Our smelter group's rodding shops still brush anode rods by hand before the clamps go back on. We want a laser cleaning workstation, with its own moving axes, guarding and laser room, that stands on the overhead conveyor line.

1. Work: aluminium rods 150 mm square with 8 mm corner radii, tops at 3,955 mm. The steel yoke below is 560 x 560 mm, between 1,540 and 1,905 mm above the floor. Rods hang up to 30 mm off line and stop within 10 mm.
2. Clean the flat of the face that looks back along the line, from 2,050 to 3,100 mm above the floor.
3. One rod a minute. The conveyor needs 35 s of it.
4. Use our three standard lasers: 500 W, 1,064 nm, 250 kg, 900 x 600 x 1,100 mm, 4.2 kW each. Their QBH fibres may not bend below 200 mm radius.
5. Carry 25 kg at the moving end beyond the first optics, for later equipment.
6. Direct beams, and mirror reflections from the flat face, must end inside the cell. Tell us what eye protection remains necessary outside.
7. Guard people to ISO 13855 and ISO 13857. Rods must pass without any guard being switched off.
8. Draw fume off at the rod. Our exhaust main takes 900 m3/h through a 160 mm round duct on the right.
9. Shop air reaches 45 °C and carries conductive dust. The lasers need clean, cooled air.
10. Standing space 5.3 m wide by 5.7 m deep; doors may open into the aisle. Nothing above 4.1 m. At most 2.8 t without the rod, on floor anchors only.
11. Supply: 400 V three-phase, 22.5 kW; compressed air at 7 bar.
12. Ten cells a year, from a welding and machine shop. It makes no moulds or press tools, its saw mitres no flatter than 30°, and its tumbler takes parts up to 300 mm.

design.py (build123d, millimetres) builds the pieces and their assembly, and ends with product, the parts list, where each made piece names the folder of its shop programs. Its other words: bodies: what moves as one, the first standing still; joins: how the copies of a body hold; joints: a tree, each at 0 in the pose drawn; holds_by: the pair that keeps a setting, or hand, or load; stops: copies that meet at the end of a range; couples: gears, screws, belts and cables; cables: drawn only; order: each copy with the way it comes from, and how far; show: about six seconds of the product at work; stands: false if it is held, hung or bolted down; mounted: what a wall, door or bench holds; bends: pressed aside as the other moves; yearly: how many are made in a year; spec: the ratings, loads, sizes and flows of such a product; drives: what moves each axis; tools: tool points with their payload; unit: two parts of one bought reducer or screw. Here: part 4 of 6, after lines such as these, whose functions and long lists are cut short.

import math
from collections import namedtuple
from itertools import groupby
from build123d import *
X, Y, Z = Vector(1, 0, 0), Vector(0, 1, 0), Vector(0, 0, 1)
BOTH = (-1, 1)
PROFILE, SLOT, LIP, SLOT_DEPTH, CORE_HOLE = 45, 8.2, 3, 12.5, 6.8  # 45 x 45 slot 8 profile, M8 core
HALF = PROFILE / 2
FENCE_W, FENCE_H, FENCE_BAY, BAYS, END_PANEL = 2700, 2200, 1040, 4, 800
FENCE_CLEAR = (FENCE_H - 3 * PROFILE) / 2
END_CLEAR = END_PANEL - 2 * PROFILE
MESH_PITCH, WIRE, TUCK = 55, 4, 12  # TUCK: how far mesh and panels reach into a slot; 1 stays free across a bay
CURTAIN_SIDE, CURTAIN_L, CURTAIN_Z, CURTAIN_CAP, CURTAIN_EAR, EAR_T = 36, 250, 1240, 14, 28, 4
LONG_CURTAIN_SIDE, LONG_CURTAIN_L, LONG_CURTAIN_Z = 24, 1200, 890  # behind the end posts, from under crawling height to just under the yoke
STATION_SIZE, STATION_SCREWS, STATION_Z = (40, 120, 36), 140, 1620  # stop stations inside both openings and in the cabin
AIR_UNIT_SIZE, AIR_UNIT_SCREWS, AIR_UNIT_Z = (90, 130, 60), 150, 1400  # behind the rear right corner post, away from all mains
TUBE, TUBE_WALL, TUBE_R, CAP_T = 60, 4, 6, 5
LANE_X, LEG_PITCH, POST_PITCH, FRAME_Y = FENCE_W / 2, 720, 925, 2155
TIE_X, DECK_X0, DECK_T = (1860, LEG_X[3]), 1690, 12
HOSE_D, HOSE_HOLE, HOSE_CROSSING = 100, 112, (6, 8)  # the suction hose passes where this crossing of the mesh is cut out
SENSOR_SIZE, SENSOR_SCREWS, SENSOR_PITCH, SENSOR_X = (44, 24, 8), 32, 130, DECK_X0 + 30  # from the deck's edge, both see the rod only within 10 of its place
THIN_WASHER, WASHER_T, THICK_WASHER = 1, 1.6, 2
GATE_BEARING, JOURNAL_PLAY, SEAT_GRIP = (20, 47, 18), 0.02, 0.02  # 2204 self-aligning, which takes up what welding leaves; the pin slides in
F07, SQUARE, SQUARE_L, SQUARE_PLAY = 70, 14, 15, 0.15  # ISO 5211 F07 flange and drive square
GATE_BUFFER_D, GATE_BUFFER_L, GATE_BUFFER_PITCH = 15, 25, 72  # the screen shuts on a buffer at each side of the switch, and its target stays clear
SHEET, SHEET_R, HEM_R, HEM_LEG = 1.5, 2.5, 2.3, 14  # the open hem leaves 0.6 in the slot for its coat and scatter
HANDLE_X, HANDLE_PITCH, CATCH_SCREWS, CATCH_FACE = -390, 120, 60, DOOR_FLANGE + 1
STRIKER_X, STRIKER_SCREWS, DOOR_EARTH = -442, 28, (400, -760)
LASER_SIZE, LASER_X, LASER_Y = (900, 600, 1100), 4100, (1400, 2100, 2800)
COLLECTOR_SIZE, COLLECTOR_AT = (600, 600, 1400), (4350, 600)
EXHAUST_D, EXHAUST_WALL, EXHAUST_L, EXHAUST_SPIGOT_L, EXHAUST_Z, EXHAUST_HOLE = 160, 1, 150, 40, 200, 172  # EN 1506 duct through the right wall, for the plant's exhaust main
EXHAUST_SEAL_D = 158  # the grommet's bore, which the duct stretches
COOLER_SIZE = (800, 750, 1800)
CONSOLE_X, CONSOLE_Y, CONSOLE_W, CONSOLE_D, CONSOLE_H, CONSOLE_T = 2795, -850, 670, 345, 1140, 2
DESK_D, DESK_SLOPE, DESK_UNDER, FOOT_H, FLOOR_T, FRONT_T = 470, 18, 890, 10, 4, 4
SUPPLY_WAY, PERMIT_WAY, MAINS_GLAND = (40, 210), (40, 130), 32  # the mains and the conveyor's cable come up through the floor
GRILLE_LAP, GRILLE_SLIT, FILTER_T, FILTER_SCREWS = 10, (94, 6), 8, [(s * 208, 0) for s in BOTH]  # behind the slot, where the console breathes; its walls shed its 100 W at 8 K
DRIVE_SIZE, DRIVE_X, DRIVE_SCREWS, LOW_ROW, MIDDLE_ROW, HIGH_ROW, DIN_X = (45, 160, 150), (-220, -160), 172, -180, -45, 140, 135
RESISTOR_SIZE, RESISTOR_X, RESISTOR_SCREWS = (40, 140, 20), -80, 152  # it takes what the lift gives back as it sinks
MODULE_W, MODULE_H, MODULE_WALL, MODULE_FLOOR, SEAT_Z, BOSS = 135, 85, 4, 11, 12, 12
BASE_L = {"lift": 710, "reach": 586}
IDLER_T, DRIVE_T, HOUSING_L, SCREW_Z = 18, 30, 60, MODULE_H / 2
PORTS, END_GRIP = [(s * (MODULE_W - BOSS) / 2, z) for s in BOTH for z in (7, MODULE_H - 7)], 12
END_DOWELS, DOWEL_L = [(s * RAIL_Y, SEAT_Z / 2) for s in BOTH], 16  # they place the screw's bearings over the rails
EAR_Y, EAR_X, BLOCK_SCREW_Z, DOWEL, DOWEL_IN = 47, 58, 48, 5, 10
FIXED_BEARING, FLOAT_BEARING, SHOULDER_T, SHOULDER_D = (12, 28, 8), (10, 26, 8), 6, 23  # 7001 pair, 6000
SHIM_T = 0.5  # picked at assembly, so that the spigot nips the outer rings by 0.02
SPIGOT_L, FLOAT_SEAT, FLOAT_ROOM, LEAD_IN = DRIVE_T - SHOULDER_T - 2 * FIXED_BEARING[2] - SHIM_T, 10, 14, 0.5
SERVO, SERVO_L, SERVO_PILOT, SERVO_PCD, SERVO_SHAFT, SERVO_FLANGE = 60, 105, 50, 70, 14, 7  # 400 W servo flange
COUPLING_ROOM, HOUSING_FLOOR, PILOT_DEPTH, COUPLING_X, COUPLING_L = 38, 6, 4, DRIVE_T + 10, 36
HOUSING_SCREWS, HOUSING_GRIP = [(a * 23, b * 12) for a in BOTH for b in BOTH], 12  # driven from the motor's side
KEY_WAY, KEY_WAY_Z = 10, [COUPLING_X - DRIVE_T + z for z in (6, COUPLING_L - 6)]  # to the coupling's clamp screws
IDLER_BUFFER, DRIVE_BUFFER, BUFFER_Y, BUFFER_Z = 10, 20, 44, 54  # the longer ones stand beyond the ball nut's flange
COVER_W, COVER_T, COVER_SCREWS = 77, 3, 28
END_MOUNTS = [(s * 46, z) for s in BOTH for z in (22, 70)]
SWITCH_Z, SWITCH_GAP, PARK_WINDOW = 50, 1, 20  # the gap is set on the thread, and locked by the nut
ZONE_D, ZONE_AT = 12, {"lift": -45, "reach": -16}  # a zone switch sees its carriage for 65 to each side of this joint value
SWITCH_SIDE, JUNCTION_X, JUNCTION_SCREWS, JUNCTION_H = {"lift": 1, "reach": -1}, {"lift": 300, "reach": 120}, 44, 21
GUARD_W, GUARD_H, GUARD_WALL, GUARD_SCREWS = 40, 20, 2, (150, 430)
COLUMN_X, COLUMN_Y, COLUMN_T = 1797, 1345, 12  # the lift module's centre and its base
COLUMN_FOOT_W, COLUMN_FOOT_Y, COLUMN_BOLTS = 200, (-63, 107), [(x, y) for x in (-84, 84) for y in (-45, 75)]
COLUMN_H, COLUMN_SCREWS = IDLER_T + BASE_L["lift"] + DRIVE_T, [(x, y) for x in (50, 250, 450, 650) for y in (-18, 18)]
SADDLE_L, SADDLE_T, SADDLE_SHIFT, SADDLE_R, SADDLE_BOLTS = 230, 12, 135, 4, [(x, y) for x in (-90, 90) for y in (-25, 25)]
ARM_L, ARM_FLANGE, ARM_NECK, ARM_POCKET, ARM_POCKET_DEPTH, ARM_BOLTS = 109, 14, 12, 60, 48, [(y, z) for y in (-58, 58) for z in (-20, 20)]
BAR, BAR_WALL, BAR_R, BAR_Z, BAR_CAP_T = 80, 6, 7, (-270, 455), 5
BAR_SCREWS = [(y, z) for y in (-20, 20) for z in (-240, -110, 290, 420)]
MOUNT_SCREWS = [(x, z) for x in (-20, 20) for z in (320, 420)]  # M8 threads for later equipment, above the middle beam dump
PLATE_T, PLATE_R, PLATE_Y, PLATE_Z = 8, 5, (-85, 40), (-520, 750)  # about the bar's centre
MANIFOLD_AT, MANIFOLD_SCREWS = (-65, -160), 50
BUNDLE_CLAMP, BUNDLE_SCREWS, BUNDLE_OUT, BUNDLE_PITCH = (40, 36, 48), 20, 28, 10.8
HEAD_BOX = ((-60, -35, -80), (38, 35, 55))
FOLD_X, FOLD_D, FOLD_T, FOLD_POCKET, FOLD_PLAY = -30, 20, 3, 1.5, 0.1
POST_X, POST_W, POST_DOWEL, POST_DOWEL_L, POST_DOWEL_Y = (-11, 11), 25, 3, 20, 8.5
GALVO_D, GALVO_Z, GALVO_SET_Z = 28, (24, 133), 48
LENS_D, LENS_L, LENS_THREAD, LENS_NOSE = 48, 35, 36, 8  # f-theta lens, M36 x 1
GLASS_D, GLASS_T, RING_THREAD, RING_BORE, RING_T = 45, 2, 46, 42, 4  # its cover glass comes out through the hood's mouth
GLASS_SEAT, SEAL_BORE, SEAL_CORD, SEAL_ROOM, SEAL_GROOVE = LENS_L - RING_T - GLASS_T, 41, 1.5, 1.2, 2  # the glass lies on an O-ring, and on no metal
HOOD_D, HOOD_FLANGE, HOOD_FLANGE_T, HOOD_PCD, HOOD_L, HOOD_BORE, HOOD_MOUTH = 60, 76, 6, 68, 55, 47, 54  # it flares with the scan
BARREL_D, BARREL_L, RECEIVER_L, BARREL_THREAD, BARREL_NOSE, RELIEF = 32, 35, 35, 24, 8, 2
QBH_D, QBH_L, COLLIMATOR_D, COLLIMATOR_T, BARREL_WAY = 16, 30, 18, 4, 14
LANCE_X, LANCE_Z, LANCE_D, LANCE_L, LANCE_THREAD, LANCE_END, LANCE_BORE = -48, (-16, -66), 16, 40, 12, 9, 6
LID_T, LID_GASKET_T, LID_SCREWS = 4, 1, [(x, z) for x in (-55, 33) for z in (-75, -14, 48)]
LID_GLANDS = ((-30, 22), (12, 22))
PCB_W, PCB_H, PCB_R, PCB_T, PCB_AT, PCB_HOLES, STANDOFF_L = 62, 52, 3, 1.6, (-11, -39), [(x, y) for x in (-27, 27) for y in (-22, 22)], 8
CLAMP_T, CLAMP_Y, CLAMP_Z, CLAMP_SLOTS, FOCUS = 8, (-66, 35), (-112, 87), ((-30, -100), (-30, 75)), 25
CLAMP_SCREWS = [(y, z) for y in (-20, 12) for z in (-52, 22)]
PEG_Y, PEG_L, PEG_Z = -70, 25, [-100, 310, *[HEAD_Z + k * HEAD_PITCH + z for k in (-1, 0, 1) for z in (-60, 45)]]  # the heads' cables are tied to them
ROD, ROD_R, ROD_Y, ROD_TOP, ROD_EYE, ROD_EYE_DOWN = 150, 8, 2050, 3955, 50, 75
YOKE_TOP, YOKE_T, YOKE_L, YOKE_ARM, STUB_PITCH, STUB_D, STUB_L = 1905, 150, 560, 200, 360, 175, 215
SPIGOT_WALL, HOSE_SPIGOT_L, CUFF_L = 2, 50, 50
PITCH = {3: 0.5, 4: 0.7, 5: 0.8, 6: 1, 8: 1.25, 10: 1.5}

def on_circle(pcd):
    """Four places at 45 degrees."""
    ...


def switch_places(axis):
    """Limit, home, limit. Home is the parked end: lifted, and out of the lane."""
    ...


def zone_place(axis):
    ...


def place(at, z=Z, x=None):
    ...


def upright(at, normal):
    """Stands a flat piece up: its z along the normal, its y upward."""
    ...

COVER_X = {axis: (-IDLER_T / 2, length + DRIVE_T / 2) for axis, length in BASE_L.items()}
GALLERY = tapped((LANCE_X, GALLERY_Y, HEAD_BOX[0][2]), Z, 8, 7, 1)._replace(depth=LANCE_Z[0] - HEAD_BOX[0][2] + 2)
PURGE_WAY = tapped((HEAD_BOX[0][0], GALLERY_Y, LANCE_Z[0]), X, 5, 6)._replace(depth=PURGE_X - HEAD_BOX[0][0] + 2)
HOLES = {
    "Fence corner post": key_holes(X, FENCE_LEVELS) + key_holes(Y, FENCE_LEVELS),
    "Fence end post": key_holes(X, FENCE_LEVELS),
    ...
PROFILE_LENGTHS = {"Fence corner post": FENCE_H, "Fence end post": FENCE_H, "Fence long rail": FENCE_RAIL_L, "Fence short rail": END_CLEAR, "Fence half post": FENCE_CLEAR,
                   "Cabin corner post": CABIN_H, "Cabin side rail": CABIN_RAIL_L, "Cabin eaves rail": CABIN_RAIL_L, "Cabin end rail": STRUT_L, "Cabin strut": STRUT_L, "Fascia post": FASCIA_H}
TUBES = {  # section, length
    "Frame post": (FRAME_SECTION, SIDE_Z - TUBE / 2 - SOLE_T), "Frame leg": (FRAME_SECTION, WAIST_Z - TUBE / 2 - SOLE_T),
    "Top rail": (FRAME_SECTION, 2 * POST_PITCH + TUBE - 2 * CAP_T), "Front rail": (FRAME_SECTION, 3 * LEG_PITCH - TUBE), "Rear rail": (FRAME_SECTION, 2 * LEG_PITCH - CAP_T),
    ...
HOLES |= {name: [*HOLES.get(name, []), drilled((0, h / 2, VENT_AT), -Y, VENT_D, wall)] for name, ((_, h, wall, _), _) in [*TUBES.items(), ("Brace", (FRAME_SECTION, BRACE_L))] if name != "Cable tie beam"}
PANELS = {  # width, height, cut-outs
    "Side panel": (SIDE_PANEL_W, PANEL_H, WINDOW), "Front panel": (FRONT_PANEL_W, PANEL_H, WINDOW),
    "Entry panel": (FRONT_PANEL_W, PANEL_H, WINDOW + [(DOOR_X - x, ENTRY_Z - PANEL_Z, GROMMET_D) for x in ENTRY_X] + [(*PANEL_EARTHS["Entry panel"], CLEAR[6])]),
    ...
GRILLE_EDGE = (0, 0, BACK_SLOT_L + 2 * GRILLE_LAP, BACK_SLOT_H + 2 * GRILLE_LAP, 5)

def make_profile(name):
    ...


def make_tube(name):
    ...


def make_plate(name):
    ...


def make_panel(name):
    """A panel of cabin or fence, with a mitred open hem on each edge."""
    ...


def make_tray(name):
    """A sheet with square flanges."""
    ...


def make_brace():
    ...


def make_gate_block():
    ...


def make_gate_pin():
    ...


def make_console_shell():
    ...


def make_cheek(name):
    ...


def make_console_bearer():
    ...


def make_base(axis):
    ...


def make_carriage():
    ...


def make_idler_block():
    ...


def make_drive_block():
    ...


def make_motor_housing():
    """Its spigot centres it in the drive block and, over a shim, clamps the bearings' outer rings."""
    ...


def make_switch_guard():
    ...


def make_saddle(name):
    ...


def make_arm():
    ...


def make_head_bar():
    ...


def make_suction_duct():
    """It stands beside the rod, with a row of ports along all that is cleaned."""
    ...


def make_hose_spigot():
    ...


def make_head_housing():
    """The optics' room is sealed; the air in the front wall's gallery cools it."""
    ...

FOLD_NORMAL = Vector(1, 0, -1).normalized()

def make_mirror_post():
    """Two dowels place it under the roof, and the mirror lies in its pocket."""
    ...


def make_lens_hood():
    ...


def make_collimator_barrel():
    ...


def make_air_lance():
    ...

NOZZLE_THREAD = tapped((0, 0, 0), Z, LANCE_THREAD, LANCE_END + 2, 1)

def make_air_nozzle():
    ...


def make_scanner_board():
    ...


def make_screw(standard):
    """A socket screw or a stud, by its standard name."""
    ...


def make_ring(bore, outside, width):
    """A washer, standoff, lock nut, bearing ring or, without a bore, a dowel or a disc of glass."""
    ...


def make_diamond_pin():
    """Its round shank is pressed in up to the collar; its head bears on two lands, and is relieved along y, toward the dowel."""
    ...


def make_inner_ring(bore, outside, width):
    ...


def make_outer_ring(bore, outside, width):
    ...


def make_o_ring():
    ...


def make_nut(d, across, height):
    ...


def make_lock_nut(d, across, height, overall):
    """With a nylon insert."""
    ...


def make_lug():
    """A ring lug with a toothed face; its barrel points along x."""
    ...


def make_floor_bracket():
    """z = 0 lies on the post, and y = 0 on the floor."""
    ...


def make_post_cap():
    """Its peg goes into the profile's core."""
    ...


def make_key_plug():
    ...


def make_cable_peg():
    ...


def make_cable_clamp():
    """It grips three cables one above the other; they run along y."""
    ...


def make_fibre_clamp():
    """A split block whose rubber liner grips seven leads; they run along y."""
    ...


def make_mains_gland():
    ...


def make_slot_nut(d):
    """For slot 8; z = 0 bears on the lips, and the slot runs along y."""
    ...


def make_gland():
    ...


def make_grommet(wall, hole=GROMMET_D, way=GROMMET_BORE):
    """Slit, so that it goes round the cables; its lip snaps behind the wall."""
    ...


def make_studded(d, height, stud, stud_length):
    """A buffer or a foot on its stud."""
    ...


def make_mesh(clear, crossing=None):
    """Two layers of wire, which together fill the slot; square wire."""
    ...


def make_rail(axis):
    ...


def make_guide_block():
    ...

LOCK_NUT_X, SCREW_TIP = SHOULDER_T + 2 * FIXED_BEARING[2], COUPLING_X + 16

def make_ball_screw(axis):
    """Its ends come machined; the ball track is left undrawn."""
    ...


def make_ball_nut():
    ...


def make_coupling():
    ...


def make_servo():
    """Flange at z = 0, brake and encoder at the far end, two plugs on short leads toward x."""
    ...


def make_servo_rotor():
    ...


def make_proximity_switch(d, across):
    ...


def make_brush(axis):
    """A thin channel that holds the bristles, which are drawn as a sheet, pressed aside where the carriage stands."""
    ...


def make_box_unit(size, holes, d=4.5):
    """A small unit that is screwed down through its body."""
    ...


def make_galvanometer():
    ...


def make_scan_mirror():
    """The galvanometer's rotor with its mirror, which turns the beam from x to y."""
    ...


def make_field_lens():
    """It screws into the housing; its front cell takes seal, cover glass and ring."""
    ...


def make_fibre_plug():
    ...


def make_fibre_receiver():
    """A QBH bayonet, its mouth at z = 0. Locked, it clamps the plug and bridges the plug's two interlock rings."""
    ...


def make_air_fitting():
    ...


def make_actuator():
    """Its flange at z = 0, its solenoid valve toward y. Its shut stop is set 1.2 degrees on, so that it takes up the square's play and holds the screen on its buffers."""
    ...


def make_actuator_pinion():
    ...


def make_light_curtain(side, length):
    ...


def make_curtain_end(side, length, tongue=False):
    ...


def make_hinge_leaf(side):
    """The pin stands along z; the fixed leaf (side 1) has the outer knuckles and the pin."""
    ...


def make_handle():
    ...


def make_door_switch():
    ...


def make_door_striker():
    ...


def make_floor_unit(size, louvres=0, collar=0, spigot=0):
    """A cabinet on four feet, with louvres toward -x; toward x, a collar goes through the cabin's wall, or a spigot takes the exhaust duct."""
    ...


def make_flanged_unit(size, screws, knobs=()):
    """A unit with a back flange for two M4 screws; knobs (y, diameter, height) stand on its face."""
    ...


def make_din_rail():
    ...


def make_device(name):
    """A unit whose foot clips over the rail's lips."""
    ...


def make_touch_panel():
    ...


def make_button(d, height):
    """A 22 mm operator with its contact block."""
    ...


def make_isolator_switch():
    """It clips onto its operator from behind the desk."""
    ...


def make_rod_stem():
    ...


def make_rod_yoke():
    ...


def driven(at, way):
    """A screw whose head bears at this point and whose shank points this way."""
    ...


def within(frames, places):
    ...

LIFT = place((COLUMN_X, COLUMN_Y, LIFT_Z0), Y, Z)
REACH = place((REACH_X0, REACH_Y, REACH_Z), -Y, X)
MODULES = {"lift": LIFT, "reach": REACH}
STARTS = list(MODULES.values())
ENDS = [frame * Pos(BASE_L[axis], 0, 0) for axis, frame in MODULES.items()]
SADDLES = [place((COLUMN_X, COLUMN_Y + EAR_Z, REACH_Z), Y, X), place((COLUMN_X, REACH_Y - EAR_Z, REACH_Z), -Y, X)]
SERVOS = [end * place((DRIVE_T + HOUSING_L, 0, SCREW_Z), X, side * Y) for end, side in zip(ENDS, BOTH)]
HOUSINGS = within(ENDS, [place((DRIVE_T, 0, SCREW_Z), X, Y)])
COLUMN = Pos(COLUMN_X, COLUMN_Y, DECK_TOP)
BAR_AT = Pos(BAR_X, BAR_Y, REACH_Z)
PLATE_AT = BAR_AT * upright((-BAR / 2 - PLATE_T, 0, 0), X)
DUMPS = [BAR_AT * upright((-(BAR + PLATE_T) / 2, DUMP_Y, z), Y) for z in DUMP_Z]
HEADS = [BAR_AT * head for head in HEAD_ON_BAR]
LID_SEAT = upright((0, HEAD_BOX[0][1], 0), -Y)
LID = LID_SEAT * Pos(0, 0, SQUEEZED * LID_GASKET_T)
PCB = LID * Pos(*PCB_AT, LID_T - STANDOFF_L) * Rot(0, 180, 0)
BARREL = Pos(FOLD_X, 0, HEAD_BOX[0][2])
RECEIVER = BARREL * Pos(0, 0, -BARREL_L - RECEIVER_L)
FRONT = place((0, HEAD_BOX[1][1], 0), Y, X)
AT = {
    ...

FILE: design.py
    "Idler buffer": within(STARTS, [place((0, s * BUFFER_Y, BUFFER_Z), X) for s in BOTH]),
    **{f"Floating bearing {ring}": within(STARTS, [place((1 - FLOAT_SEAT, 0, SCREW_Z), X)]) for ring in ("inner", "outer")},
    "Drive block": ENDS, "Drive block screw": within(ENDS, [driven((END_GRIP, y, z), -X) for y, z in PORTS]),
    "Drive buffer": within(ENDS, [place((0, s * BUFFER_Y, BUFFER_Z), -X) for s in BOTH]),
    **{f"Fixed bearing {ring}": within(ENDS, [place((SHOULDER_T + k * FIXED_BEARING[2], 0, SCREW_Z), X) for k in (0, 1)]) for ring in ("inner", "outer")},
    **{name: within(ENDS, [place((LOCK_NUT_X, 0, SCREW_Z), X)]) for name in ("Lock nut", "Bearing shim")},
    "Motor housing": HOUSINGS, "Key plug": within(HOUSINGS, [place((0, SERVO / 2, z), Y) for z in KEY_WAY_Z]),
    "Housing screw": within(HOUSINGS, [Pos(x, y, HOUSING_GRIP) for x, y in HOUSING_SCREWS]),
    "Coupling": within(ENDS, [place((COUPLING_X, 0, SCREW_Z), X)]),
    "Servo": SERVOS, "Servo rotor": SERVOS, "Servo screw": within(SERVOS, [Pos(x, y, SERVO_FLANGE) for x, y in on_circle(SERVO_PCD)]),
    "Cover screw": [frame * Pos(x, s * COVER_SCREWS, MODULE_H + COVER_T) for axis, frame in MODULES.items() for x in COVER_X[axis] for s in BOTH],
    "Limit switch": [frame * place((x, SWITCH_SIDE[axis] * MODULE_W / 2, SWITCH_Z), SWITCH_SIDE[axis] * Y, X) for axis, frame in MODULES.items() for x in switch_places(axis)],
    "Zone switch": [frame * place((zone_place(axis), SWITCH_SIDE[axis] * MODULE_W / 2, SWITCH_Z), SWITCH_SIDE[axis] * Y, X) for axis, frame in MODULES.items()],
    "Junction box": [frame * place((JUNCTION_X[axis], MODULE_W / 2, SWITCH_Z), Y, X) for axis, frame in MODULES.items()],
    "Junction screw": [frame * driven((JUNCTION_X[axis] + s * JUNCTION_SCREWS / 2, MODULE_W / 2 + JUNCTION_H, SWITCH_Z), -Y) for axis, frame in MODULES.items() for s in BOTH],
    "Switch guard": [REACH * Pos(0, -(MODULE_W + GUARD_H) / 2, SWITCH_Z) * Rot(180, 0, 0)],
    "Guard screw": [REACH * driven((x, -MODULE_W / 2 - GUARD_WALL, SWITCH_Z), Y) for x in GUARD_SCREWS],
    # column, saddles, arm and bar
    "Column foot": [COLUMN], "Column plate": [COLUMN * upright((0, 0, COLUMN_T), -Y)],
    "Column screw": [LIFT * driven((x, y, -COLUMN_T), Z) for x, y in COLUMN_SCREWS],
    "Column foot screw": [COLUMN * driven((y, z, 0), Z) for y, z in END_MOUNTS],
    "Column washer": [COLUMN * Pos(x, y, COLUMN_T) for x, y in COLUMN_BOLTS], "Column bolt": [COLUMN * Pos(x, y, COLUMN_T + THICK_WASHER) for x, y in COLUMN_BOLTS],
    "Lift saddle": SADDLES[:1], "Reach saddle": SADDLES[1:],
    "Saddle washer": [SADDLES[0] * Pos(x, y, -WASHER_T) for x, y in SADDLE_BOLTS], "Saddle bolt": [SADDLES[0] * driven((x, y, -WASHER_T), Z) for x, y in SADDLE_BOLTS],
    "Arm": [REACH * Pos(-IDLER_T, 0, 0)], "Arm screw": [REACH * driven((-IDLER_T - ARM_FLANGE, y, z), X) for y, z in END_MOUNTS],
    "Head bar": [BAR_AT], "Bar bolt": [BAR_AT * driven((BAR / 2 - BAR_WALL, y, z), X) for z, y in ARM_BOLTS],
    "Mount plug": [BAR_AT * driven((x, BAR / 2, z), -Y) for x, z in MOUNT_SCREWS],
    "Bar cap": [BAR_AT * Pos(0, 0, BAR_Z[1])], "Bar bottom": [BAR_AT * Pos(0, 0, BAR_Z[0] - BAR_CAP_T)],
    "Cable peg": [PLATE_AT * Pos(PEG_Y, z, PLATE_T) for z in PEG_Z],
    "Head plate": [PLATE_AT], "Head plate screw": [PLATE_AT * driven((y, z, 0), Z) for y, z in BAR_SCREWS],
    "Beam dump": DUMPS, "Dump screw": within(DUMPS, [Pos(h.at) for h in HOLES["Beam dump"]]),
    "Air manifold": [PLATE_AT * Pos(*MANIFOLD_AT) * Rot(0, 180, 0)],
    "Manifold screw": [PLATE_AT * driven((MANIFOLD_AT[0], MANIFOLD_AT[1] + s * MANIFOLD_SCREWS / 2, -JUNCTION_H), Z) for s in BOTH],
    # heads, from the lowest up
    "Head housing": HEADS, "Galvanometer": HEADS, "Scan mirror": HEADS,
    "Galvanometer screw": within(HEADS, [driven((0, GALVO_D / 2 + 16, GALVO_SET_Z), -Y)]),
    "Mirror post": within(HEADS, [Pos(FOLD_X, 0, 0)]), "Fold mirror": within(HEADS, [place((FOLD_X, 0, 0), -FOLD_NORMAL)]),
    "Mirror screw": within(HEADS, [Pos(FOLD_X, 0, HEAD_BOX[1][2] - 5.5)]), "Post dowel": within(HEADS, [Pos(FOLD_X, s * POST_DOWEL_Y, HEAD_BOX[1][2] - POST_DOWEL_L) for s in BOTH]),
    "Collimator barrel": within(HEADS, [BARREL]), "Collimator lens": within(HEADS, [BARREL * Pos(0, 0, BARREL_NOSE - COLLIMATOR_T)]),
    "Fibre receiver": within(HEADS, [RECEIVER]), "Fibre plug": within(HEADS, [RECEIVER]),
    "Field lens": within(HEADS, [FRONT]), "Cover glass": within(HEADS, [FRONT * Pos(0, 0, GLASS_SEAT)]), "Lens hood": within(HEADS, [FRONT]),
    "Glass seal": within(HEADS, [FRONT * Pos(0, 0, GLASS_SEAT - SEAL_ROOM / 2)]), "Glass ring": within(HEADS, [FRONT * Pos(0, 0, LENS_L - RING_T)]),
    "Hood screw": within(HEADS, [FRONT * Pos(x, y, HOOD_FLANGE_T) for x, y in on_circle(HOOD_PCD)]),
    "Air lance": within(HEADS, [place((LANCE_X, HEAD_BOX[1][1], z), Y) for z in LANCE_Z]),
    "Air nozzle": within(HEADS, [place((LANCE_X, HEAD_BOX[1][1] + LANCE_L, z), Y) for z in LANCE_Z]),
    "Head lid": within(HEADS, [LID]), "Lid gasket": within(HEADS, [LID_SEAT]), "Lid screw": within(HEADS, [LID * Pos(x, y, LID_T) for x, y in LID_SCREWS]),
    "Head gland": within(HEADS, [LID * Pos(x, y, LID_T) for x, y in LID_GLANDS]),
    "Air fitting": within(HEADS, [driven(GALLERY.at, GALLERY.along)]), "Gallery plug": within(HEADS, [driven(PURGE_WAY.at, PURGE_WAY.along)]),
    "Standoff": within(HEADS, [PCB * Pos(x, y, -STANDOFF_L) for x, y in PCB_HOLES]),
    "Scanner board": within(HEADS, [PCB]), "Board screw": within(HEADS, [PCB * Pos(x, y, PCB_T) for x, y in PCB_HOLES]),
    "Head clamp": within(HEADS, [upright((HEAD_BOX[1][0], 0, 0), X)]),
    "Clamp screw": within(HEADS, [driven((HEAD_BOX[1][0] + CLAMP_T, y, z), -X) for y, z in CLAMP_SCREWS]),
    "Focus washer": within(HEADS, [place((HEAD_BOX[1][0], y, z), -X) for y, z in CLAMP_SLOTS]),
    "Focus screw": within(HEADS, [driven((HEAD_BOX[1][0] - WASHER_T, y, z), X) for y, z in CLAMP_SLOTS]),
    # the work
    "Rod stem": [Pos(LANE_X, ROD_Y, YOKE_TOP)], "Rod yoke": [Pos(LANE_X, ROD_Y, YOKE_TOP)],
}
CAPPED = [*[(name, k, end) for name in ("Top rail", "Deck beam") for k in (0, 1) for end in (0, 1)],
          ("Rear rail", 0, 1), *[(name, k, 1) for name in ("Screen post", "Screen beam") for k in (0, 1)]]  # piece, copy, end
AT["Tube cap"] = [AT[name][k] * Pos(0, 0, TUBES[name][1] if end else -CAP_T) for name, k, end in CAPPED]

SCREWS = {  # those of modules, heads and gate are set with medium thread-locker
    **dict.fromkeys(("Fence post screw", "Fence side screw", "Fence corner screw", "Fence end screw", "Cabin post screw", "Mullion screw", "Cabin corner screw", "Cabin side screw", "Roof screw"), "ISO7380 M8x25"),
    "Fence stud": "ROD M8x90", "Cabin stud": "ROD M8x90", "Screen screw": "ISO7380 M4x12", "Gate bolt": "ISO4762 M8x90", "Actuator screw": "ISO4762 M8x40",
    "Sign screw": "ISO7380 M5x16", "Curtain screw": "ISO7380 M5x12", "Hinge screw": "ISO7380 M5x12", "Door screw": "ISO7380 M5x14", "Handle screw": "ISO7380 M6x12", "Catch screw": "ISO7380 M5x12",
    "Hatch screw": "ISO7380 M4x8", "Filter screw": "ISO7380 M4x16", "Plate screw": "ISO4762 M6x12", "Unit screw": "ISO4762 M4x8", "DIN rail screw": "ISO7380 M4x6", "Touch panel screw": "ISO7380 M4x12",
    "Lift rail screw": "ISO4762 M4x20", "Reach rail screw": "ISO4762 M4x20", "Block screw": "ISO4762 M4x12", "Nut screw": "ISO4762 M5x20", "Ear screw": "ISO4762 M6x16",
    "Idler screw": "ISO4762 M5x25", "Drive block screw": "ISO4762 M5x25", "Housing screw": "ISO4762 M5x25", "Servo screw": "ISO4762 M5x16", "Cover screw": "ISO7380 M4x10",
    "Junction screw": "ISO7380 M4x25", "Guard screw": "ISO7380 M4x6", "Column screw": "ISO10642 M6x20", "Column foot screw": "ISO10642 M6x25", "Column bolt": "ISO4762 M10x25",
    "Saddle bolt": "ISO4762 M8x25", "Arm screw": "ISO4762 M6x25", "Bar bolt": "ISO4762 M8x20", "Head plate screw": "ISO10642 M6x16", "Manifold screw": "ISO7380 M4x30",
    "Galvanometer screw": "ISO4026 M5x16", "Mirror screw": "ISO4762 M5x20", "Gallery plug": "ISO4026 M5x5", "Hood screw": "ISO4762 M3x12", "Lid screw": "ISO4762 M3x10",
    "Board screw": "ISO7380 M3x6", "Clamp screw": "ISO10642 M5x16", "Focus screw": "ISO4762 M6x16", "Sensor screw": "ISO7380 M4x16", "Cable clamp screw": "ISO4762 M4x45",
    "Earth screw": "ISO7380 M6x10", "Earth bolt": "ISO7380 M6x10", "Bracket screw": "ISO7380 M6x16", "Striker screw": "ISO7380 M4x10", "Gate striker screw": "ISO7380 M4x10",
    "Levelling screw": "ISO4026 M10x20", "Post unit screw": "ISO7380 M4x12", "Loop arm screw": "ISO7380 M6x16", "Fibre clamp screw": "ISO10642 M5x16",
    "Dump screw": "ISO10642 M4x16", "Long curtain screw": "ISO7380 M5x12", "Mount plug": "ISO4026 M8x8"}


def copies(name, part=None):
    part = part or make_screw(SCREWS[name])
    return [at * part for at in AT[name]]


if __name__ == "__main__":
    assembly = Compound(children=[
        *copies("Frame post", make_tube("Frame post")),  # Frame post
        *copies("Frame leg", make_tube("Frame leg")),  # Frame leg
        *copies("Foot plate", make_plate("Foot plate")),  # Foot plate
        *copies("Levelling screw"),  # Levelling screw
        *copies("Top rail", make_tube("Top rail")),  # Top rail
        *copies("Front rail", make_tube("Front rail")),  # Front rail
        *copies("Rear rail", make_tube("Rear rail")),  # Rear rail
        *copies("Low rail", make_tube("Low rail")),  # Low rail
        *copies("Side rail", make_tube("Side rail")),  # Side rail
        *copies("Deck post", make_tube("Deck post")),  # Deck post
        *copies("Deck beam", make_tube("Deck beam")),  # Deck beam
        *copies("Deck tie", make_tube("Deck tie")),  # Deck tie
        *copies("Cable tie beam", make_tube("Cable tie beam")),  # Cable tie beam
        *copies("Screen post", make_tube("Screen post")),  # Screen post
        *copies("Screen beam", make_tube("Screen beam")),  # Screen beam
        *copies("Screen tie", make_tube("Screen tie")),  # Screen tie
        *copies("Brace", make_brace()),  # Brace
        *copies("Deck", make_plate("Deck")),  # Deck
        *copies("Gate pad", make_plate("Gate pad")),  # Gate pad
        *copies("Stair post", make_tube("Stair post")),  # Stair post
        *copies("Stair riser", make_tube("Stair riser")),  # Stair riser
        *copies("Stair going", make_tube("Stair going")),  # Stair going
        *copies("Stair runner", make_tube("Stair runner")),  # Stair runner
        *copies("Stair rung", make_tube("Stair rung")),  # Stair rung
        *copies("Rod sensor", make_box_unit(SENSOR_SIZE, [(s * SENSOR_SCREWS / 2, 0) for s in BOTH])),  # Rod sensor
        *copies("Sensor screw"),  # Sensor screw
        *copies("Left rod guide", make_plate("Left rod guide")),  # Left rod guide
        *copies("Right rod guide", make_plate("Right rod guide")),  # Right rod guide
        *copies("Suction duct", make_suction_duct()),  # Suction duct
        *copies("Duct cap", make_plate("Duct cap")),  # Duct cap
        *copies("Hose spigot", make_hose_spigot()),  # Hose spigot
        *copies("Hose cuff", make_ring(HOSE_D, HOSE_D + 8, CUFF_L)),  # Hose cuff
        *copies("Hose grommet", make_grommet(SHEET, HOSE_HOLE, HOSE_D + 2)),  # Hose grommet
        *copies("Tie grommet", make_grommet(TUBE)),  # Tie grommet
        *copies("Deck grommet", make_grommet(DECK_T)),  # Deck grommet
        *copies("Wall grommet", make_grommet(SHEET)),  # Wall grommet
        *copies("Cheek grommet", make_grommet(CONSOLE_T)),  # Cheek grommet
        *copies("Conveyor gland", make_gland()),  # Conveyor gland
        *copies("Mains gland", make_mains_gland()),  # Mains gland
        *copies("Cable clamp", make_cable_clamp()),  # Cable clamp
        *copies("Cable clamp screw"),  # Cable clamp screw
        *copies("Fibre clamp", make_fibre_clamp()),  # Fibre clamp
        *copies("Fibre clamp screw"),  # Fibre clamp screw
        *copies("Loop arm", make_plate("Loop arm")),  # Loop arm
        *copies("Loop arm screw"),  # Loop arm screw
        *copies("Loop lug", make_plate("Loop lug")),  # Loop lug
        *copies("Earth lug", make_lug()),  # Earth lug
        *copies("Earth screw"),  # Earth screw
        *copies("Earth slot nut", make_slot_nut(6)),  # Earth slot nut
        *copies("Earth bolt"),  # Earth bolt
        *copies("Earth nut", make_nut(6, 10, 5.2)),  # Earth nut
        *copies("Side screen", make_plate("Side screen")),  # Side screen
        *copies("Screen washer", make_ring(4.3, 12, THIN_WASHER)),  # Screen washer
        *copies("Screen screw"),  # Screen screw
        *copies("Gate block", make_gate_block()),  # Gate block
        *copies("Gate pin", make_gate_pin()),  # Gate pin
        *copies("Gate bearing outer", make_outer_ring(*GATE_BEARING)),  # Gate bearing outer
        *copies("Gate bearing inner", make_inner_ring(*GATE_BEARING)),  # Gate bearing inner
        *copies("Gate washer", make_ring(8.4, 16, WASHER_T)),  # Gate washer
        *copies("Gate bolt"),  # Gate bolt
        *copies("Gate stile", make_tube("Gate stile")),  # Gate stile
        *copies("Gate arm", make_tube("Gate arm")),  # Gate arm
        *copies("Gate screen", make_tray("Gate screen")),  # Gate screen
        *copies("Gate actuator", make_actuator()),  # Gate actuator
        *copies("Actuator pinion", make_actuator_pinion()),  # Actuator pinion
        *copies("Switch pad", make_plate("Switch pad")),  # Switch pad
        *copies("Gate switch", make_box_unit(SENSOR_SIZE, [(s * SENSOR_SCREWS / 2, 0) for s in BOTH])),  # Gate switch
        *copies("Buffer washer", make_ring(4.3, 12, THIN_WASHER)),  # Buffer washer
        *copies("Gate buffer", make_studded(GATE_BUFFER_D, GATE_BUFFER_L, 4, 8)),  # Gate buffer
        *copies("Gate striker", make_door_striker()),  # Gate striker
        *copies("Gate striker screw"),  # Gate striker screw
        *copies("Actuator screw"),  # Actuator screw
        *copies("Fence corner post", make_profile("Fence corner post")),  # Fence corner post
        *copies("Fence end post", make_profile("Fence end post")),  # Fence end post
        *copies("Fence long rail", make_profile("Fence long rail")),  # Fence long rail
        *copies("Fence short rail", make_profile("Fence short rail")),  # Fence short rail
        *copies("Fence half post", make_profile("Fence half post")),  # Fence half post
        *copies("Fence stud"),  # Fence stud
        *copies("Fence post screw"),  # Fence post screw
        *copies("Fence side screw"),  # Fence side screw
        *copies("Fence corner screw"),  # Fence corner screw
        *copies("Fence end screw"),  # Fence end screw
        *copies("Side mesh", make_mesh(FENCE_BAY - PROFILE)),  # Side mesh
        *copies("Hose mesh", make_mesh(FENCE_BAY - PROFILE, HOSE_CROSSING)),  # Hose mesh
        *copies("End mesh", make_mesh(END_CLEAR)),  # End mesh
        *copies("Fence panel", make_panel("Fence panel")),  # Fence panel
        *copies("Fence end panel", make_panel("Fence end panel")),  # Fence end panel
        *copies("Warning plate", make_plate("Warning plate")),  # Warning plate
        *copies("Sign strip", make_plate("Sign strip")),  # Sign strip
        *copies("Sign spacer", make_ring(5.3, 10, 2 * WIRE)),  # Sign spacer
        *copies("Sign screw"),  # Sign screw
        *copies("Floor bracket", make_floor_bracket()),  # Floor bracket
        *copies("Bracket nut", make_slot_nut(6)),  # Bracket nut
        *copies("Bracket screw"),  # Bracket screw
        *copies("Fence post cap", make_post_cap()),  # Fence post cap
        *copies("Stop station", make_flanged_unit(STATION_SIZE, STATION_SCREWS, [(-30, 38, 20), (30, 28, 12)])),  # Stop station
        *copies("Air unit", make_flanged_unit(AIR_UNIT_SIZE, AIR_UNIT_SCREWS)),  # Air unit
        *copies("Post unit nut", make_slot_nut(4)),  # Post unit nut
        *copies("Post unit screw"),  # Post unit screw
        *copies("Light curtain", make_light_curtain(CURTAIN_SIDE, CURTAIN_L)),  # Light curtain
        *copies("Curtain end", make_curtain_end(CURTAIN_SIDE, CURTAIN_L)),  # Curtain end
        *copies("Curtain nut", make_slot_nut(5)),  # Curtain nut
        *copies("Curtain screw"),  # Curtain screw
        *copies("Long light curtain", make_light_curtain(LONG_CURTAIN_SIDE, LONG_CURTAIN_L)),  # Long light curtain
        *copies("Long curtain end", make_curtain_end(LONG_CURTAIN_SIDE, LONG_CURTAIN_L, tongue=True)),  # Long curtain end
        *copies("Long curtain nut", make_slot_nut(5)),  # Long curtain nut
        *copies("Long curtain screw"),  # Long curtain screw
        *copies("Cabin corner post", make_profile("Cabin corner post")),  # Cabin corner post
        *copies("Cabin post cap", make_post_cap()),  # Cabin post cap
        *copies("Cabin side rail", make_profile("Cabin side rail")),  # Cabin side rail
        *copies("Cabin eaves rail", make_profile("Cabin eaves rail")),  # Cabin eaves rail
        *copies("Cabin end rail", make_profile("Cabin end rail")),  # Cabin end rail
        *copies("Cabin strut", make_profile("Cabin strut")),  # Cabin strut
        *copies("Fascia post", make_profile("Fascia post")),  # Fascia post
        *copies("Cabin stud"),  # Cabin stud
        *copies("Cabin post screw"),  # Cabin post screw
        *copies("Mullion screw"),  # Mullion screw
        *copies("Cabin corner screw"),  # Cabin corner screw
        *copies("Cabin side screw"),  # Cabin side screw
        *copies("Roof screw"),  # Roof screw
        *copies("Duct panel", make_panel("Duct panel")),  # Duct panel
        *copies("Side panel", make_panel("Side panel")),  # Side panel
        *copies("Exhaust panel", make_panel("Exhaust panel")),  # Exhaust panel
        *copies("Entry panel", make_panel("Entry panel")),  # Entry panel
        *copies("Front panel", make_panel("Front panel")),  # Front panel
        *copies("Vent panel", make_panel("Vent panel")),  # Vent panel
        *copies("Side fascia", make_panel("Side fascia")),  # Side fascia
        *copies("Cable fascia", make_panel("Cable fascia")),  # Cable fascia
        *copies("End fascia", make_panel("End fascia")),  # End fascia
        *copies("Roof panel", make_panel("Roof panel")),  # Roof panel
        *copies("Window", make_plate("Window")),  # Window
        *copies("Door", make_tray("Door")),  # Door
        *copies("Hinge frame leaf", make_hinge_leaf(1)),  # Hinge frame leaf
        *copies("Hinge door leaf", make_hinge_leaf(-1)),  # Hinge door leaf
        *copies("Hinge slot nut", make_slot_nut(5)),  # Hinge slot nut
        *copies("Hinge screw"),  # Hinge screw
        *copies("Door screw"),  # Door screw
        *copies("Door nut", make_lock_nut(5, 8, 4.7, 6.2)),  # Door nut
        *copies("Handle", make_handle()),  # Handle
        *copies("Handle screw"),  # Handle screw
        *copies("Door striker", make_door_striker()),  # Door striker
        *copies("Striker screw"),  # Striker screw
        *copies("Door switch", make_door_switch()),  # Door switch
        *copies("Catch nut", make_slot_nut(5)),  # Catch nut
        *copies("Catch screw"),  # Catch screw
        *copies("Laser unit", make_floor_unit(LASER_SIZE, 8)),  # Laser unit
        *copies("Dust collector", make_floor_unit(COLLECTOR_SIZE, spigot=EXHAUST_SPIGOT_L)),  # Dust collector
        *copies("Exhaust duct", make_ring(EXHAUST_D, EXHAUST_D + 2 * EXHAUST_WALL, EXHAUST_L)),  # Exhaust duct
        *copies("Exhaust grommet", make_grommet(SHEET, EXHAUST_HOLE, EXHAUST_SEAL_D)),  # Exhaust grommet
        *copies("Air conditioner", make_floor_unit((COOLER_SIZE[1], COOLER_SIZE[0], COOLER_SIZE[2]), 12, HALF + 10)),  # Air conditioner
        *copies("Console shell", make_console_shell()),  # Console shell
        *copies("Near cheek", make_cheek("Near cheek")),  # Near cheek
        *copies("Far cheek", make_cheek("Far cheek")),  # Far cheek
        *copies("Console floor", make_plate("Console floor")),  # Console floor
        *copies("Console foot", make_studded(40, FOOT_H, 8, 13)),  # Console foot
        *copies("Foot nut", make_nut(8, 13, 6.8)),  # Foot nut
        *copies("Console front", make_plate("Console front")),  # Console front
        *copies("Console hatch", make_plate("Console hatch")),  # Console hatch
        *copies("Hatch gasket", make_plate("Hatch gasket")),  # Hatch gasket
        *copies("Hatch screw"),  # Hatch screw
        *copies("Console bearer", make_console_bearer()),  # Console bearer
        *copies("Slot grille", make_plate("Slot grille")),  # Slot grille
        *copies("Filter mat", make_box_unit((*GRILLE_EDGE[2:4], FILTER_T), FILTER_SCREWS)),  # Filter mat
        *copies("Filter screw"),  # Filter screw
        *copies("Filter nut", make_lock_nut(4, 7, 3.2, 5)),  # Filter nut
        *copies("Mounting plate", make_plate("Mounting plate")),  # Mounting plate
        *copies("Plate screw"),  # Plate screw
        *copies("Servo drive", make_flanged_unit(DRIVE_SIZE, DRIVE_SCREWS)),  # Servo drive
        *copies("Braking resistor", make_flanged_unit(RESISTOR_SIZE, RESISTOR_SCREWS)),  # Braking resistor
        *copies("Unit screw"),  # Unit screw
        *copies("DIN rail", make_din_rail()),  # DIN rail
        *copies("DIN rail screw"),  # DIN rail screw
        *copies("Terminal strip", make_device("Terminal strip")),  # Terminal strip
        *copies("Power terminals", make_device("Power terminals")),  # Power terminals
        *copies("Fuse holders", make_device("Fuse holders")),  # Fuse holders
        *copies("Breaker", make_device("Breaker")),  # Breaker
        *copies("Contactor", make_device("Contactor")),  # Contactor
        *copies("Power supply", make_device("Power supply")),  # Power supply
        *copies("Safety relay", make_device("Safety relay")),  # Safety relay
        *copies("PLC", make_device("PLC")),  # PLC
        *copies("Touch panel", make_touch_panel()),  # Touch panel
        *copies("Touch panel screw"),  # Touch panel screw
        *copies("Touch panel nut", make_lock_nut(4, 7, 3.2, 5)),  # Touch panel nut
        *copies("Stop button", make_button(40, 28)),  # Stop button
        *copies("Start button", make_button(28, 12)),  # Start button
        *copies("Reset button", make_button(28, 12)),  # Reset button
        *copies("Key switch", make_button(28, 12)),  # Key switch
        *copies("Emission lamp", make_button(28, 12)),  # Emission lamp
        *copies("Isolator", make_button(36, 18)),  # Isolator
        *copies("Button nut", make_nut(22, 27, 6)),  # Button nut
        *copies("Isolator switch", make_isolator_switch()),  # Isolator switch
        *copies("Lift base", make_base("lift")),  # Lift base
        *copies("Lift cover", make_plate("Lift cover")),  # Lift cover
        *copies("Lift brush", make_brush("lift")),  # Lift brush
        *copies("Lift ball screw", make_ball_screw("lift")),  # Lift ball screw
        *copies("Lift ball nut", make_ball_nut()),  # Lift ball nut
        *copies("Lift rail", make_rail("lift")),  # Lift rail
        *copies("Lift rail screw"),  # Lift rail screw
        *copies("Reach base", make_base("reach")),  # Reach base
        *copies("Reach cover", make_plate("Reach cover")),  # Reach cover
        *copies("Reach brush", make_brush("reach")),  # Reach brush
        *copies("Reach ball screw", make_ball_screw("reach")),  # Reach ball screw
        *copies("Reach ball nut", make_ball_nut()),  # Reach ball nut
        *copies("Reach rail", make_rail("reach")),  # Reach rail
        *copies("Reach rail screw"),  # Reach rail screw
        *copies("Carriage", make_carriage()),  # Carriage
        *copies("Guide block", make_guide_block()),  # Guide block
        *copies("Block screw"),  # Block screw
        *copies("Nut screw"),  # Nut screw
        *copies("Dowel", make_ring(0, DOWEL, DOWEL_L)),  # Dowel
        *copies("End dowel", make_ring(0, DOWEL, DOWEL_L)),  # End dowel
        *copies("Diamond pin", make_diamond_pin()),  # Diamond pin
        *copies("Ear screw"),  # Ear screw
        *copies("Idler block", make_idler_block()),  # Idler block
        *copies("Idler screw"),  # Idler screw
        *copies("Idler buffer", make_studded(12, IDLER_BUFFER, 4, 8)),  # Idler buffer
        *copies("Floating bearing inner", make_inner_ring(*FLOAT_BEARING)),  # Floating bearing inner
        *copies("Floating bearing outer", make_outer_ring(*FLOAT_BEARING)),  # Floating bearing outer
        *copies("Drive block", make_drive_block()),  # Drive block
        *copies("Drive block screw"),  # Drive block screw
        *copies("Drive buffer", make_studded(12, DRIVE_BUFFER, 4, 8)),  # Drive buffer
        *copies("Fixed bearing inner", make_inner_ring(*FIXED_BEARING)),  # Fixed bearing inner
        *copies("Fixed bearing outer", make_outer_ring(*FIXED_BEARING)),  # Fixed bearing outer
        *copies("Lock nut", make_nut(12, 17, 8)),  # Lock nut
        *copies("Bearing shim", make_ring(22, FIXED_BEARING[1] - 0.1, SHIM_T)),  # Bearing shim
        *copies("Motor housing", make_motor_housing()),  # Motor housing
        *copies("Key plug", make_key_plug()),  # Key plug
        *copies("Housing screw"),  # Housing screw
        *copies("Coupling", make_coupling()),  # Coupling
        *copies("Servo", make_servo()),  # Servo
        *copies("Servo rotor", make_servo_rotor()),  # Servo rotor
        *copies("Servo screw"),  # Servo screw
        *copies("Cover screw"),  # Cover screw
        *copies("Limit switch", make_proximity_switch(8, 13)),  # Limit switch
        *copies("Zone switch", make_proximity_switch(ZONE_D, 17)),  # Zone switch
        *copies("Junction box", make_box_unit((57, 25, JUNCTION_H), [(s * JUNCTION_SCREWS / 2, 0) for s in BOTH])),  # Junction box
        *copies("Junction screw"),  # Junction screw
        *copies("Switch guard", make_switch_guard()),  # Switch guard
        *copies("Guard screw"),  # Guard screw
        *copies("Column foot", make_plate("Column foot")),  # Column foot
        *copies("Column plate", make_plate("Column plate")),  # Column plate
        *copies("Column screw"),  # Column screw
        *copies("Column foot screw"),  # Column foot screw
        *copies("Column washer", make_ring(10.5, 20, THICK_WASHER)),  # Column washer
        *copies("Column bolt"),  # Column bolt
        *copies("Lift saddle", make_saddle("Lift saddle")),  # Lift saddle
        *copies("Reach saddle", make_saddle("Reach saddle")),  # Reach saddle
        *copies("Saddle washer", make_ring(8.4, 16, WASHER_T)),  # Saddle washer
        *copies("Saddle bolt"),  # Saddle bolt
        *copies("Arm", make_arm()),  # Arm
        *copies("Arm screw"),  # Arm screw
        *copies("Head bar", make_head_bar()),  # Head bar
        *copies("Bar bolt"),  # Bar bolt
        *copies("Bar cap", make_plate("Bar cap")),  # Bar cap
        *copies("Bar bottom", make_plate("Bar bottom")),  # Bar bottom
        *copies("Mount plug"),  # Mount plug
        *copies("Head plate", make_plate("Head plate")),  # Head plate
        *copies("Cable peg", make_cable_peg()),  # Cable peg
        *copies("Head plate screw"),  # Head plate screw
        *copies("Beam dump", make_plate("Beam dump")),  # Beam dump
        *copies("Dump screw"),  # Dump screw
        *copies("Air manifold", make_box_unit((20, 64, JUNCTION_H), [(0, s * MANIFOLD_SCREWS / 2) for s in BOTH])),  # Air manifold
        *copies("Manifold screw"),  # Manifold screw
        *copies("Head housing", make_head_housing()),  # Head housing
        *copies("Galvanometer", make_galvanometer()),  # Galvanometer
        *copies("Scan mirror", make_scan_mirror()),  # Scan mirror
        *copies("Galvanometer screw"),  # Galvanometer screw
        *copies("Mirror post", make_mirror_post()),  # Mirror post
        *copies("Post dowel", make_ring(0, POST_DOWEL, POST_DOWEL_L)),  # Post dowel
        *copies("Fold mirror", make_ring(0, FOLD_D, FOLD_T)),  # Fold mirror
        *copies("Mirror screw"),  # Mirror screw
        *copies("Collimator barrel", make_collimator_barrel()),  # Collimator barrel
        *copies("Collimator lens", make_ring(0, COLLIMATOR_D, COLLIMATOR_T)),  # Collimator lens
        *copies("Fibre plug", make_fibre_plug()),  # Fibre plug
        *copies("Fibre receiver", make_fibre_receiver()),  # Fibre receiver
        *copies("Field lens", make_field_lens()),  # Field lens
        *copies("Cover glass", make_ring(0, GLASS_D, GLASS_T)),  # Cover glass
        *copies("Glass ring", make_ring(RING_BORE, RING_THREAD, RING_T)),  # Glass ring
        *copies("Lens hood", make_lens_hood()),  # Lens hood
        *copies("Glass seal", make_o_ring()),  # Glass seal
        *copies("Hood screw"),  # Hood screw
        *copies("Air lance", make_air_lance()),  # Air lance
        *copies("Air nozzle", make_air_nozzle()),  # Air nozzle
        *copies("Head lid", make_plate("Head lid")),  # Head lid
        *copies("Lid gasket", make_plate("Lid gasket")),  # Lid gasket
        *copies("Lid screw"),  # Lid screw
        *copies("Head gland", make_gland()),  # Head gland
        *copies("Air fitting", make_air_fitting()),  # Air fitting
        *copies("Gallery plug"),  # Gallery plug
        *copies("Standoff", make_ring(3, 4.2, STANDOFF_L)),  # Standoff
        *copies("Scanner board", make_scanner_board()),  # Scanner board
        *copies("Board screw"),  # Board screw
        *copies("Head clamp", make_plate("Head clamp")),  # Head clamp
        *copies("Clamp screw"),  # Clamp screw
        *copies("Focus washer", make_ring(6.4, 18, WASHER_T)),  # Focus washer
        *copies("Focus screw"),  # Focus screw
        *copies("Rod stem", make_rod_stem()),  # Rod stem
        *copies("Rod yoke", make_rod_yoke()),  # Rod yoke
        *copies("Tube cap", make_plate("Tube cap")),  # Tube cap
    ])

# ================================================================ the product
def each(*names):
    """All copies of these pieces."""
    return [f"{name}-{k + 1}" for name in names for k in range(len(AT[name]))]


def some(name, *numbers):
    return [f"{name}-{k}" for k in numbers]


def share(k, of, *names):
    """The k-th of so many equal shares of these pieces' copies: those of one module, head or wall."""
    return [copy for name in names for n in [len(AT[name]) // of] for copy in each(name)[k * n:(k + 1) * n]]


def female(d, start, end, pitch=0):
    return {"male": False, "d": d, "pitch": pitch or PITCH[d], "from": list(start), "to": list(end)}


def male(d, start, end, pitch=0):
    return female(d, start, end, pitch) | {"male": True}


def bought(name, finish, material, grams, *threads, **more):
    return {"bought": name, "finish": finish, "material": material, "grams": grams, **({"threads": list(threads)} if threads else {}), **more}


STEEL, SHEET_STEEL, ALLOY, EXTRUDED, ALLOY_SHEET = "mild steel S235", "steel DC01", "aluminium 6061-T6", "aluminium 6063-T6", "aluminium 5052-H32"
BLUE, TEAL, ORANGE, WHITE, GREY, SILVER = "#1f4a80 paint", "#0b6694 paint", "#96592b paint", "#d6d6d6 paint", "#96989a paint", "anodised aluminium"
MADE = [
    (STEEL, BLUE, ["Frame post", "Frame leg", "Top rail", "Front rail", "Rear rail", "Low rail", "Side rail", "Tube cap", "Deck tie", "Cable tie beam", "Screen beam", "Screen tie", "Gate pad",
                   "Stair post", "Stair riser", "Stair going", "Stair runner", "Stair rung", "Foot plate", "Left rod guide", "Right rod guide", "Switch pad", "Loop lug"]),
    (STEEL, TEAL, ["Deck post", "Deck beam", "Brace", "Deck", "Screen post"]),
    (STEEL, ORANGE, ["Gate stile", "Gate arm", "Gate pin"]), (SHEET_STEEL, ORANGE, ["Gate screen"]),
    (STEEL, GREY, ["Column plate", "Column foot", "Suction duct", "Duct cap", "Hose spigot"]),
    (SHEET_STEEL, GREY, ["Slot grille"]), (STEEL, "zinc steel", ["Sign strip"]), ("galvanised steel DX51D", "zinc steel", ["Mounting plate"]),
    (EXTRUDED, SILVER, [*PROFILE_LENGTHS, "Lift base", "Reach base", "Switch guard", "Head bar"]), ("rubber EPDM", "black rubber", ["Hatch gasket", "Lid gasket"]),
    (SHEET_STEEL, WHITE, [*PANELS, "Door", "Console shell", "Near cheek", "Far cheek", "Console hatch"]), (STEEL, WHITE, ["Console floor", "Console front", "Console bearer"]),
    (ALLOY_SHEET, WHITE, ["Fence panel", "Fence end panel"]), (ALLOY_SHEET, "white paint", ["Warning plate"]), (ALLOY_SHEET, SILVER, ["Lift cover", "Reach cover", "Bar cap", "Bar bottom"]),
    (ALLOY, SILVER, ["Gate block", "Carriage", "Idler block", "Drive block", "Motor housing", "Lift saddle", "Reach saddle", "Arm", "Head plate", "Head clamp", "Head housing", "Head lid",
                     "Mirror post", "Lens hood", "Collimator barrel", "Air lance", "Loop arm"]),
    ("acrylic", "#cf7a52 plastic", ["Side screen"]), ("acrylic", "#4a1512 plastic", ["Window"]),  # a dyed grade that is rated for stray light at 1064 nm
    (ALLOY, SILVER, ["Beam dump"]),  # its face toward the rod is etched matt and anodised with an inorganic black, which absorbs 1064 nm; its back is masked and stays bright
    (ALLOY, "black paint", ["Air nozzle"]), ("FR4", "green", ["Scanner board"])]
PIECES = {name: {"folder": name.lower().replace(" ", "_"), "material": material, "finish": finish} for material, finish, names in MADE for name in names}
PIECES["Head housing"]["threads"] = [female(h.tap, h.at, h.at + h.along * h.thread, h.pitch) for h in HOLES["Head housing"] if h.pitch == 1]
PIECES["Collimator barrel"]["threads"] = [male(BARREL_THREAD, Z * RELIEF, Z * BARREL_NOSE, 1), *[female(h.tap, h.at, h.at + h.along * h.thread, 1) for h in HOLES["Collimator barrel"]]]
PIECES["Air lance"]["threads"] = [male(LANCE_THREAD, -Z * RELIEF, -Z * LANCE_END, 1), male(LANCE_THREAD, Z * (LANCE_L + RELIEF), Z * (LANCE_L + LANCE_END), 1)]
PIECES["Air nozzle"]["threads"] = [female(LANCE_THREAD, Z * 0, Z * NOZZLE_THREAD.thread, 1)]

SERVO_NAME = "AC servo motor 400 W 230 V 2.8 A, 1.27 N m, 3000 rpm, 17 bit absolute encoder, 24 V spring brake"
GALVO_NAME = "galvanometer scanner motor with mirror and position detector, 24 V 0.9 A, 1.8 A peak"
ACTUATOR_NAME = "pneumatic rack and pinion actuator, 90 degrees, 40 N m at 6 bar, with 24 V 3 W closed-centre solenoid valve, throttles, end switches and two hydraulic shock absorbers of 30 J"
CURTAIN_NAME = "safety light curtain type 4, 24 V 3 W, with end brackets"
LONG_CURTAIN_NAME = f"slim safety light curtain type 4, field {LONG_CURTAIN_L}, resolution 30, with cascade input, 24 V 3 W, with end brackets"
ISOLATOR_NAME = "rotary isolator switch 22 mm, 3 pole 63 A, lockable"
ROD_NAME = "anode rod 150 x 150 with four-stub yoke, hanging from the smelter's conveyor"
DARK, BRIGHT = "black plastic", "bright steel"
PIECES |= {name: {"bought": standard} for name, standard in SCREWS.items()}
PIECES["Column screw"]["finish"] = "zinc steel"
PIECES |= {
    **{name: {"bought": "ISO2338 5x16"} for name in ("Dowel", "End dowel")}, **{name: {"bought": "GLAND M12"} for name in ("Head gland", "Conveyor gland")},
    "Diamond pin": bought("diamond locating pin with collar 7 x 1.5, hardened and ground, shank 5 r6 x 10, head 4.98 x 6", BRIGHT, "steel", 3),
    "Post dowel": {"bought": "ISO2338 3x20"}, "Door nut": {"bought": "ISO7040 M5"}, "Glass seal": {"bought": "ORING 41x1.5"}, "Standoff": {"bought": "STANDOFF M3x8"},
    **{name: {"bought": "ISO7089 M8"} for name in ("Saddle washer", "Gate washer")},
    "Touch panel nut": {"bought": "ISO10511 M4"}, "Filter nut": {"bought": "ISO10511 M4"}, "Earth nut": {"bought": "ISO4032 M6"}, "Foot nut": {"bought": "ISO4032 M8"}, "Column washer": {"bought": "ISO7089 M10"},
    "Bearing shim": bought("shim ring DIN 988 22 x 28 x 0.5", BRIGHT, "steel", 1), "Focus washer": bought("large washer ISO 7093 M6", "zinc steel", "steel", 3),
    **{name: bought("large washer ISO 7093 M4", "zinc steel", "steel", 1) for name in ("Screen washer", "Buffer washer")}, "Sign spacer": bought("round spacer 5.3 x 10 x 8", "aluminium", "aluminium", 1),
    **{f"Gate bearing {ring}": bought("self-aligning ball bearing 2204-2RS, 20 x 47 x 18", BRIGHT, "steel", grams) for ring, grams in (("inner", 40), ("outer", 100))},
    **{f"Floating bearing {ring}": {"bought": "BEARING 6000"} for ring in ("inner", "outer")},
    **{f"Fixed bearing {ring}": bought("sealed angular contact ball bearing 7001-2RS, 12 x 28 x 8", BRIGHT, "steel", grams) for ring, grams in (("inner", 7), ("outer", 16))},
    **{name: bought("slot nut M5 for slot 8", "zinc steel", "steel", 7, female(5, Z * 2.5, Z * -4)) for name in ("Curtain nut", "Long curtain nut", "Hinge slot nut", "Catch nut")},
    **{name: bought("slot nut M6 for slot 8", "zinc steel", "steel", 7, female(6, Z * 2.5, Z * -4)) for name in ("Bracket nut", "Earth slot nut")},
    **{name: bought(f"polyurethane buffer 12 x {length}, M4 stud", DARK, "TPU", 4, male(4, Z * 0, Z * -8)) for name, length in (("Idler buffer", IDLER_BUFFER), ("Drive buffer", DRIVE_BUFFER))},
    "Gate buffer": bought(f"polyurethane buffer {GATE_BUFFER_D} x {GATE_BUFFER_L}, 90 Shore A, M4 stud", DARK, "TPU", 7, male(4, Z * 0, Z * -8)),
    **{f"{name} grommet": bought(f"rubber grommet 40 for a wall of {wall:g}", "black rubber", "rubber", grams)
       for name, wall, grams in (("Tie", TUBE, 28), ("Deck", DECK_T, 9), ("Wall", SHEET, 5), ("Cheek", CONSOLE_T, 5))},  # those of console and cabin are packed with duct putty
    "Hose grommet": bought(f"rubber grommet {HOSE_HOLE} for a wall of {SHEET}", "black rubber", "rubber", 22),
    "Exhaust grommet": bought(f"rubber grommet {EXHAUST_HOLE} for a wall of {SHEET}", "black rubber", "rubber", 32),
    "Exhaust duct": bought(f"galvanised round duct {EXHAUST_D} x {EXHAUST_L} with worm-drive clip", "zinc steel", "steel", 640),
    "Post unit nut": bought("slot nut M4 for slot 8", "zinc steel", "steel", 7, female(4, Z * 2.5, Z * -4)),
    **{name: bought("end cap for slot profile 45", finish, "PA6", 7) for name, finish in (("Fence post cap", "light grey plastic"), ("Cabin post cap", DARK))},
    "Key plug": bought("ribbed blanking plug 10", "light grey plastic", "LDPE", 0.3),
    "Cable peg": bought("hexagon spacer M5 x 25 with stud", "nickel", "brass", 12, male(5, Z * 0, Z * (1 - PLATE_T))),
    **{f"{axis.title()} brush": bought(f"self-adhesive strip brush, nylon bristles, {length - 1} long", DARK, "PA6", round(0.05 * length), flexible=True) for axis, length in BASE_L.items()},
    "Filter mat": bought("filter mat G4 in a frame", "grey plastic", "PP", 45),
    "Mains gland": bought("cable gland M32 x 1.5 with cord grip", "grey plastic", "PA6", 30, male(MAINS_GLAND, Z * 0, Z * -10, 1.5)),
    "Cable clamp": bought("split clamp for three cables of 8", DARK, "PA6", 12), "Hose cuff": bought("hose cuff 100 with worm-drive clip", "grey rubber", "rubber", 110),
    "Fibre clamp": bought("split clamp with rubber liner, for seven cables of 7 to 10", "grey plastic", "PA6", 55, *[female(5, (0, s * BUNDLE_SCREWS / 2, 0), (0, s * BUNDLE_SCREWS / 2, 10)) for s in BOTH]),
    "Earth lug": bought("toothed ring lug M6", "tin", "copper", 3), "Floor bracket": bought("foundation bracket 150 x 70 x 8 for slot profile 45", "zinc steel", "steel", 520),
    **{name: bought(f"welded wire mesh 55 x 55 x 4, {clear + 2 * TUCK:.0f} x {FENCE_CLEAR + 2 * TUCK:.0f}", "#3c3c3e paint", "steel", grams)
       for name, clear, grams in (("Side mesh", FENCE_BAY - PROFILE, 3900), ("Hose mesh", FENCE_BAY - PROFILE, 3880), ("End mesh", END_CLEAR, 2750))},
    "Rod sensor": bought("photoelectric sensor with background suppression, 24 V", DARK, "PBT", 15),
    "Gate switch": bought("coded non-contact safety switch, two channels, 24 V", "red plastic", "PA6", 15),

    "Gate striker": bought("coded target for a non-contact safety switch", "red plastic", "PA6", 20, *[female(4, (0, s * STRIKER_SCREWS / 2, 0), (0, s * STRIKER_SCREWS / 2, 11)) for s in BOTH]),
    "Stop station": bought("lockable emergency stop station, two break contacts, with warning lamp and sounder, 24 V 2 W", "light grey plastic", "PC", 220),
    "Light curtain": bought(CURTAIN_NAME, "#d9ad00 paint", "aluminium", 420), "Curtain end": bought(CURTAIN_NAME, "grey plastic", "PA6", 25),
    "Long light curtain": bought(LONG_CURTAIN_NAME, SILVER, "aluminium", 750), "Long curtain end": bought(LONG_CURTAIN_NAME, "light grey plastic", "PA6", 12),
    "Gate actuator": bought(ACTUATOR_NAME, "#3a3f46 paint", "aluminium", 2900, *[female(8, (x, y, 0), (x, y, -16)) for x, y in on_circle(F07)]), "Actuator pinion": bought(ACTUATOR_NAME, BRIGHT, "steel", 450),
    "Hinge frame leaf": bought("die-cast butt hinge 76 x 60", "grey paint", "zinc", 90), "Hinge door leaf": bought("die-cast butt hinge 76 x 60", "grey paint", "zinc", 65),
    "Handle": bought("bow handle 120, M6", DARK, "PA6", 45, *[female(6, (0, s * HANDLE_PITCH / 2, 0), (0, s * HANDLE_PITCH / 2, 14)) for s in BOTH]),
    "Door switch": bought("magnetic door catch 50 N with coded safety switch, 24 V", "red plastic", "PA6", 80),
    "Door striker": bought("coded striker for a magnetic door catch", "red plastic", "PA6", 35, *[female(4, (0, s * STRIKER_SCREWS / 2, 0), (0, s * STRIKER_SCREWS / 2, 11)) for s in BOTH]),
    "Laser unit": bought("pulsed fibre laser 500 W 1064 nm with water chiller, 230 V 4.2 kW", "#b02a1e paint", "steel", 250000),
    "Dust collector": bought("cartridge dust collector with fan and ducted outlet, 400 V 2.2 kW", "#8a8d90 paint", "steel", 130000),  # all its air passes the fan's motor and leaves by the exhaust duct
    "Air conditioner": bought("packaged through-wall air conditioner, 400 V 6 kW, for 16 kW of cooling", WHITE, "steel", 190000),
    "Console foot": bought("machine foot 40 x 10, M8 stud", "black rubber", "rubber", 25, male(8, Z * 0, Z * -13)),
    "Servo drive": bought("servo drive 400 W 230 V, 10 A peak, with safe torque off and brake output", "dark grey plastic", "PC-ABS", 900),
    "Braking resistor": bought("aluminium-clad braking resistor 100 ohm 100 W, with thermal switch", "aluminium", "aluminium", 250),
    "Air unit": bought("air filter and dryer with regulators for 6 and 4 bar, drain, monitored 24 V safety exhaust valve and pressure switch", "grey paint", "aluminium", 1100),
    "DIN rail": bought("DIN rail 35 x 7.5 x 260", "zinc steel", "steel", 85),
    "Terminal strip": bought("terminal strip, 42 three-tier terminals of 5.2, 126 ways", "grey plastic", "PA6", 760),
    "Power terminals": bought("terminal strip, 26 phase, neutral and earth terminals of 8.2, 41 A", "grey plastic", "PA6", 440),
    "Fuse holders": bought("row of 12 fuse holders 10 x 38, 17.5 each, with fuses, 32 A", "white plastic", "PA6", 780),
    "Breaker": bought("circuit breaker 4 pole C50 with residual current trip", "white plastic", "PA6", 480),
    "Contactor": bought("contactor 3 pole 18 A, 24 V coil", "dark grey plastic", "PA6", 480), "Power supply": bought("power supply 230 V to 24 V 10 A 240 W", "aluminium", "aluminium", 1000),
    "Safety relay": bought("configurable safety relay, 14 two-channel inputs, 8 safe outputs, 24 V", "yellow plastic", "PC", 450), "PLC": bought("PLC 24 V, 16 inputs, 16 outputs, fieldbus and RS-485", "dark grey plastic", "PC-ABS", 650),
    "Touch panel": bought("touch panel 7 inch, 24 V 8 W", "dark grey plastic", "PC-ABS", 560),
    **{name: bought(what, finish, "PA6", 70, male(22, Z * 0, Z * -16, 1)) for name, what, finish in (
        ("Stop button", "emergency stop button 22 mm, two break contacts", "red plastic"), ("Start button", "push button 22 mm, make contact", "green plastic"),
        ("Reset button", "push button 22 mm, make contact, lit", "blue plastic"), ("Isolator", ISOLATOR_NAME, DARK),
        ("Key switch", "key switch 22 mm, two make contacts", DARK), ("Emission lamp", "warning lamp with sounder 22 mm, 24 V 0.5 W", "orange plastic"))},
    "Isolator switch": bought(ISOLATOR_NAME, "grey plastic", "PA6", 320),
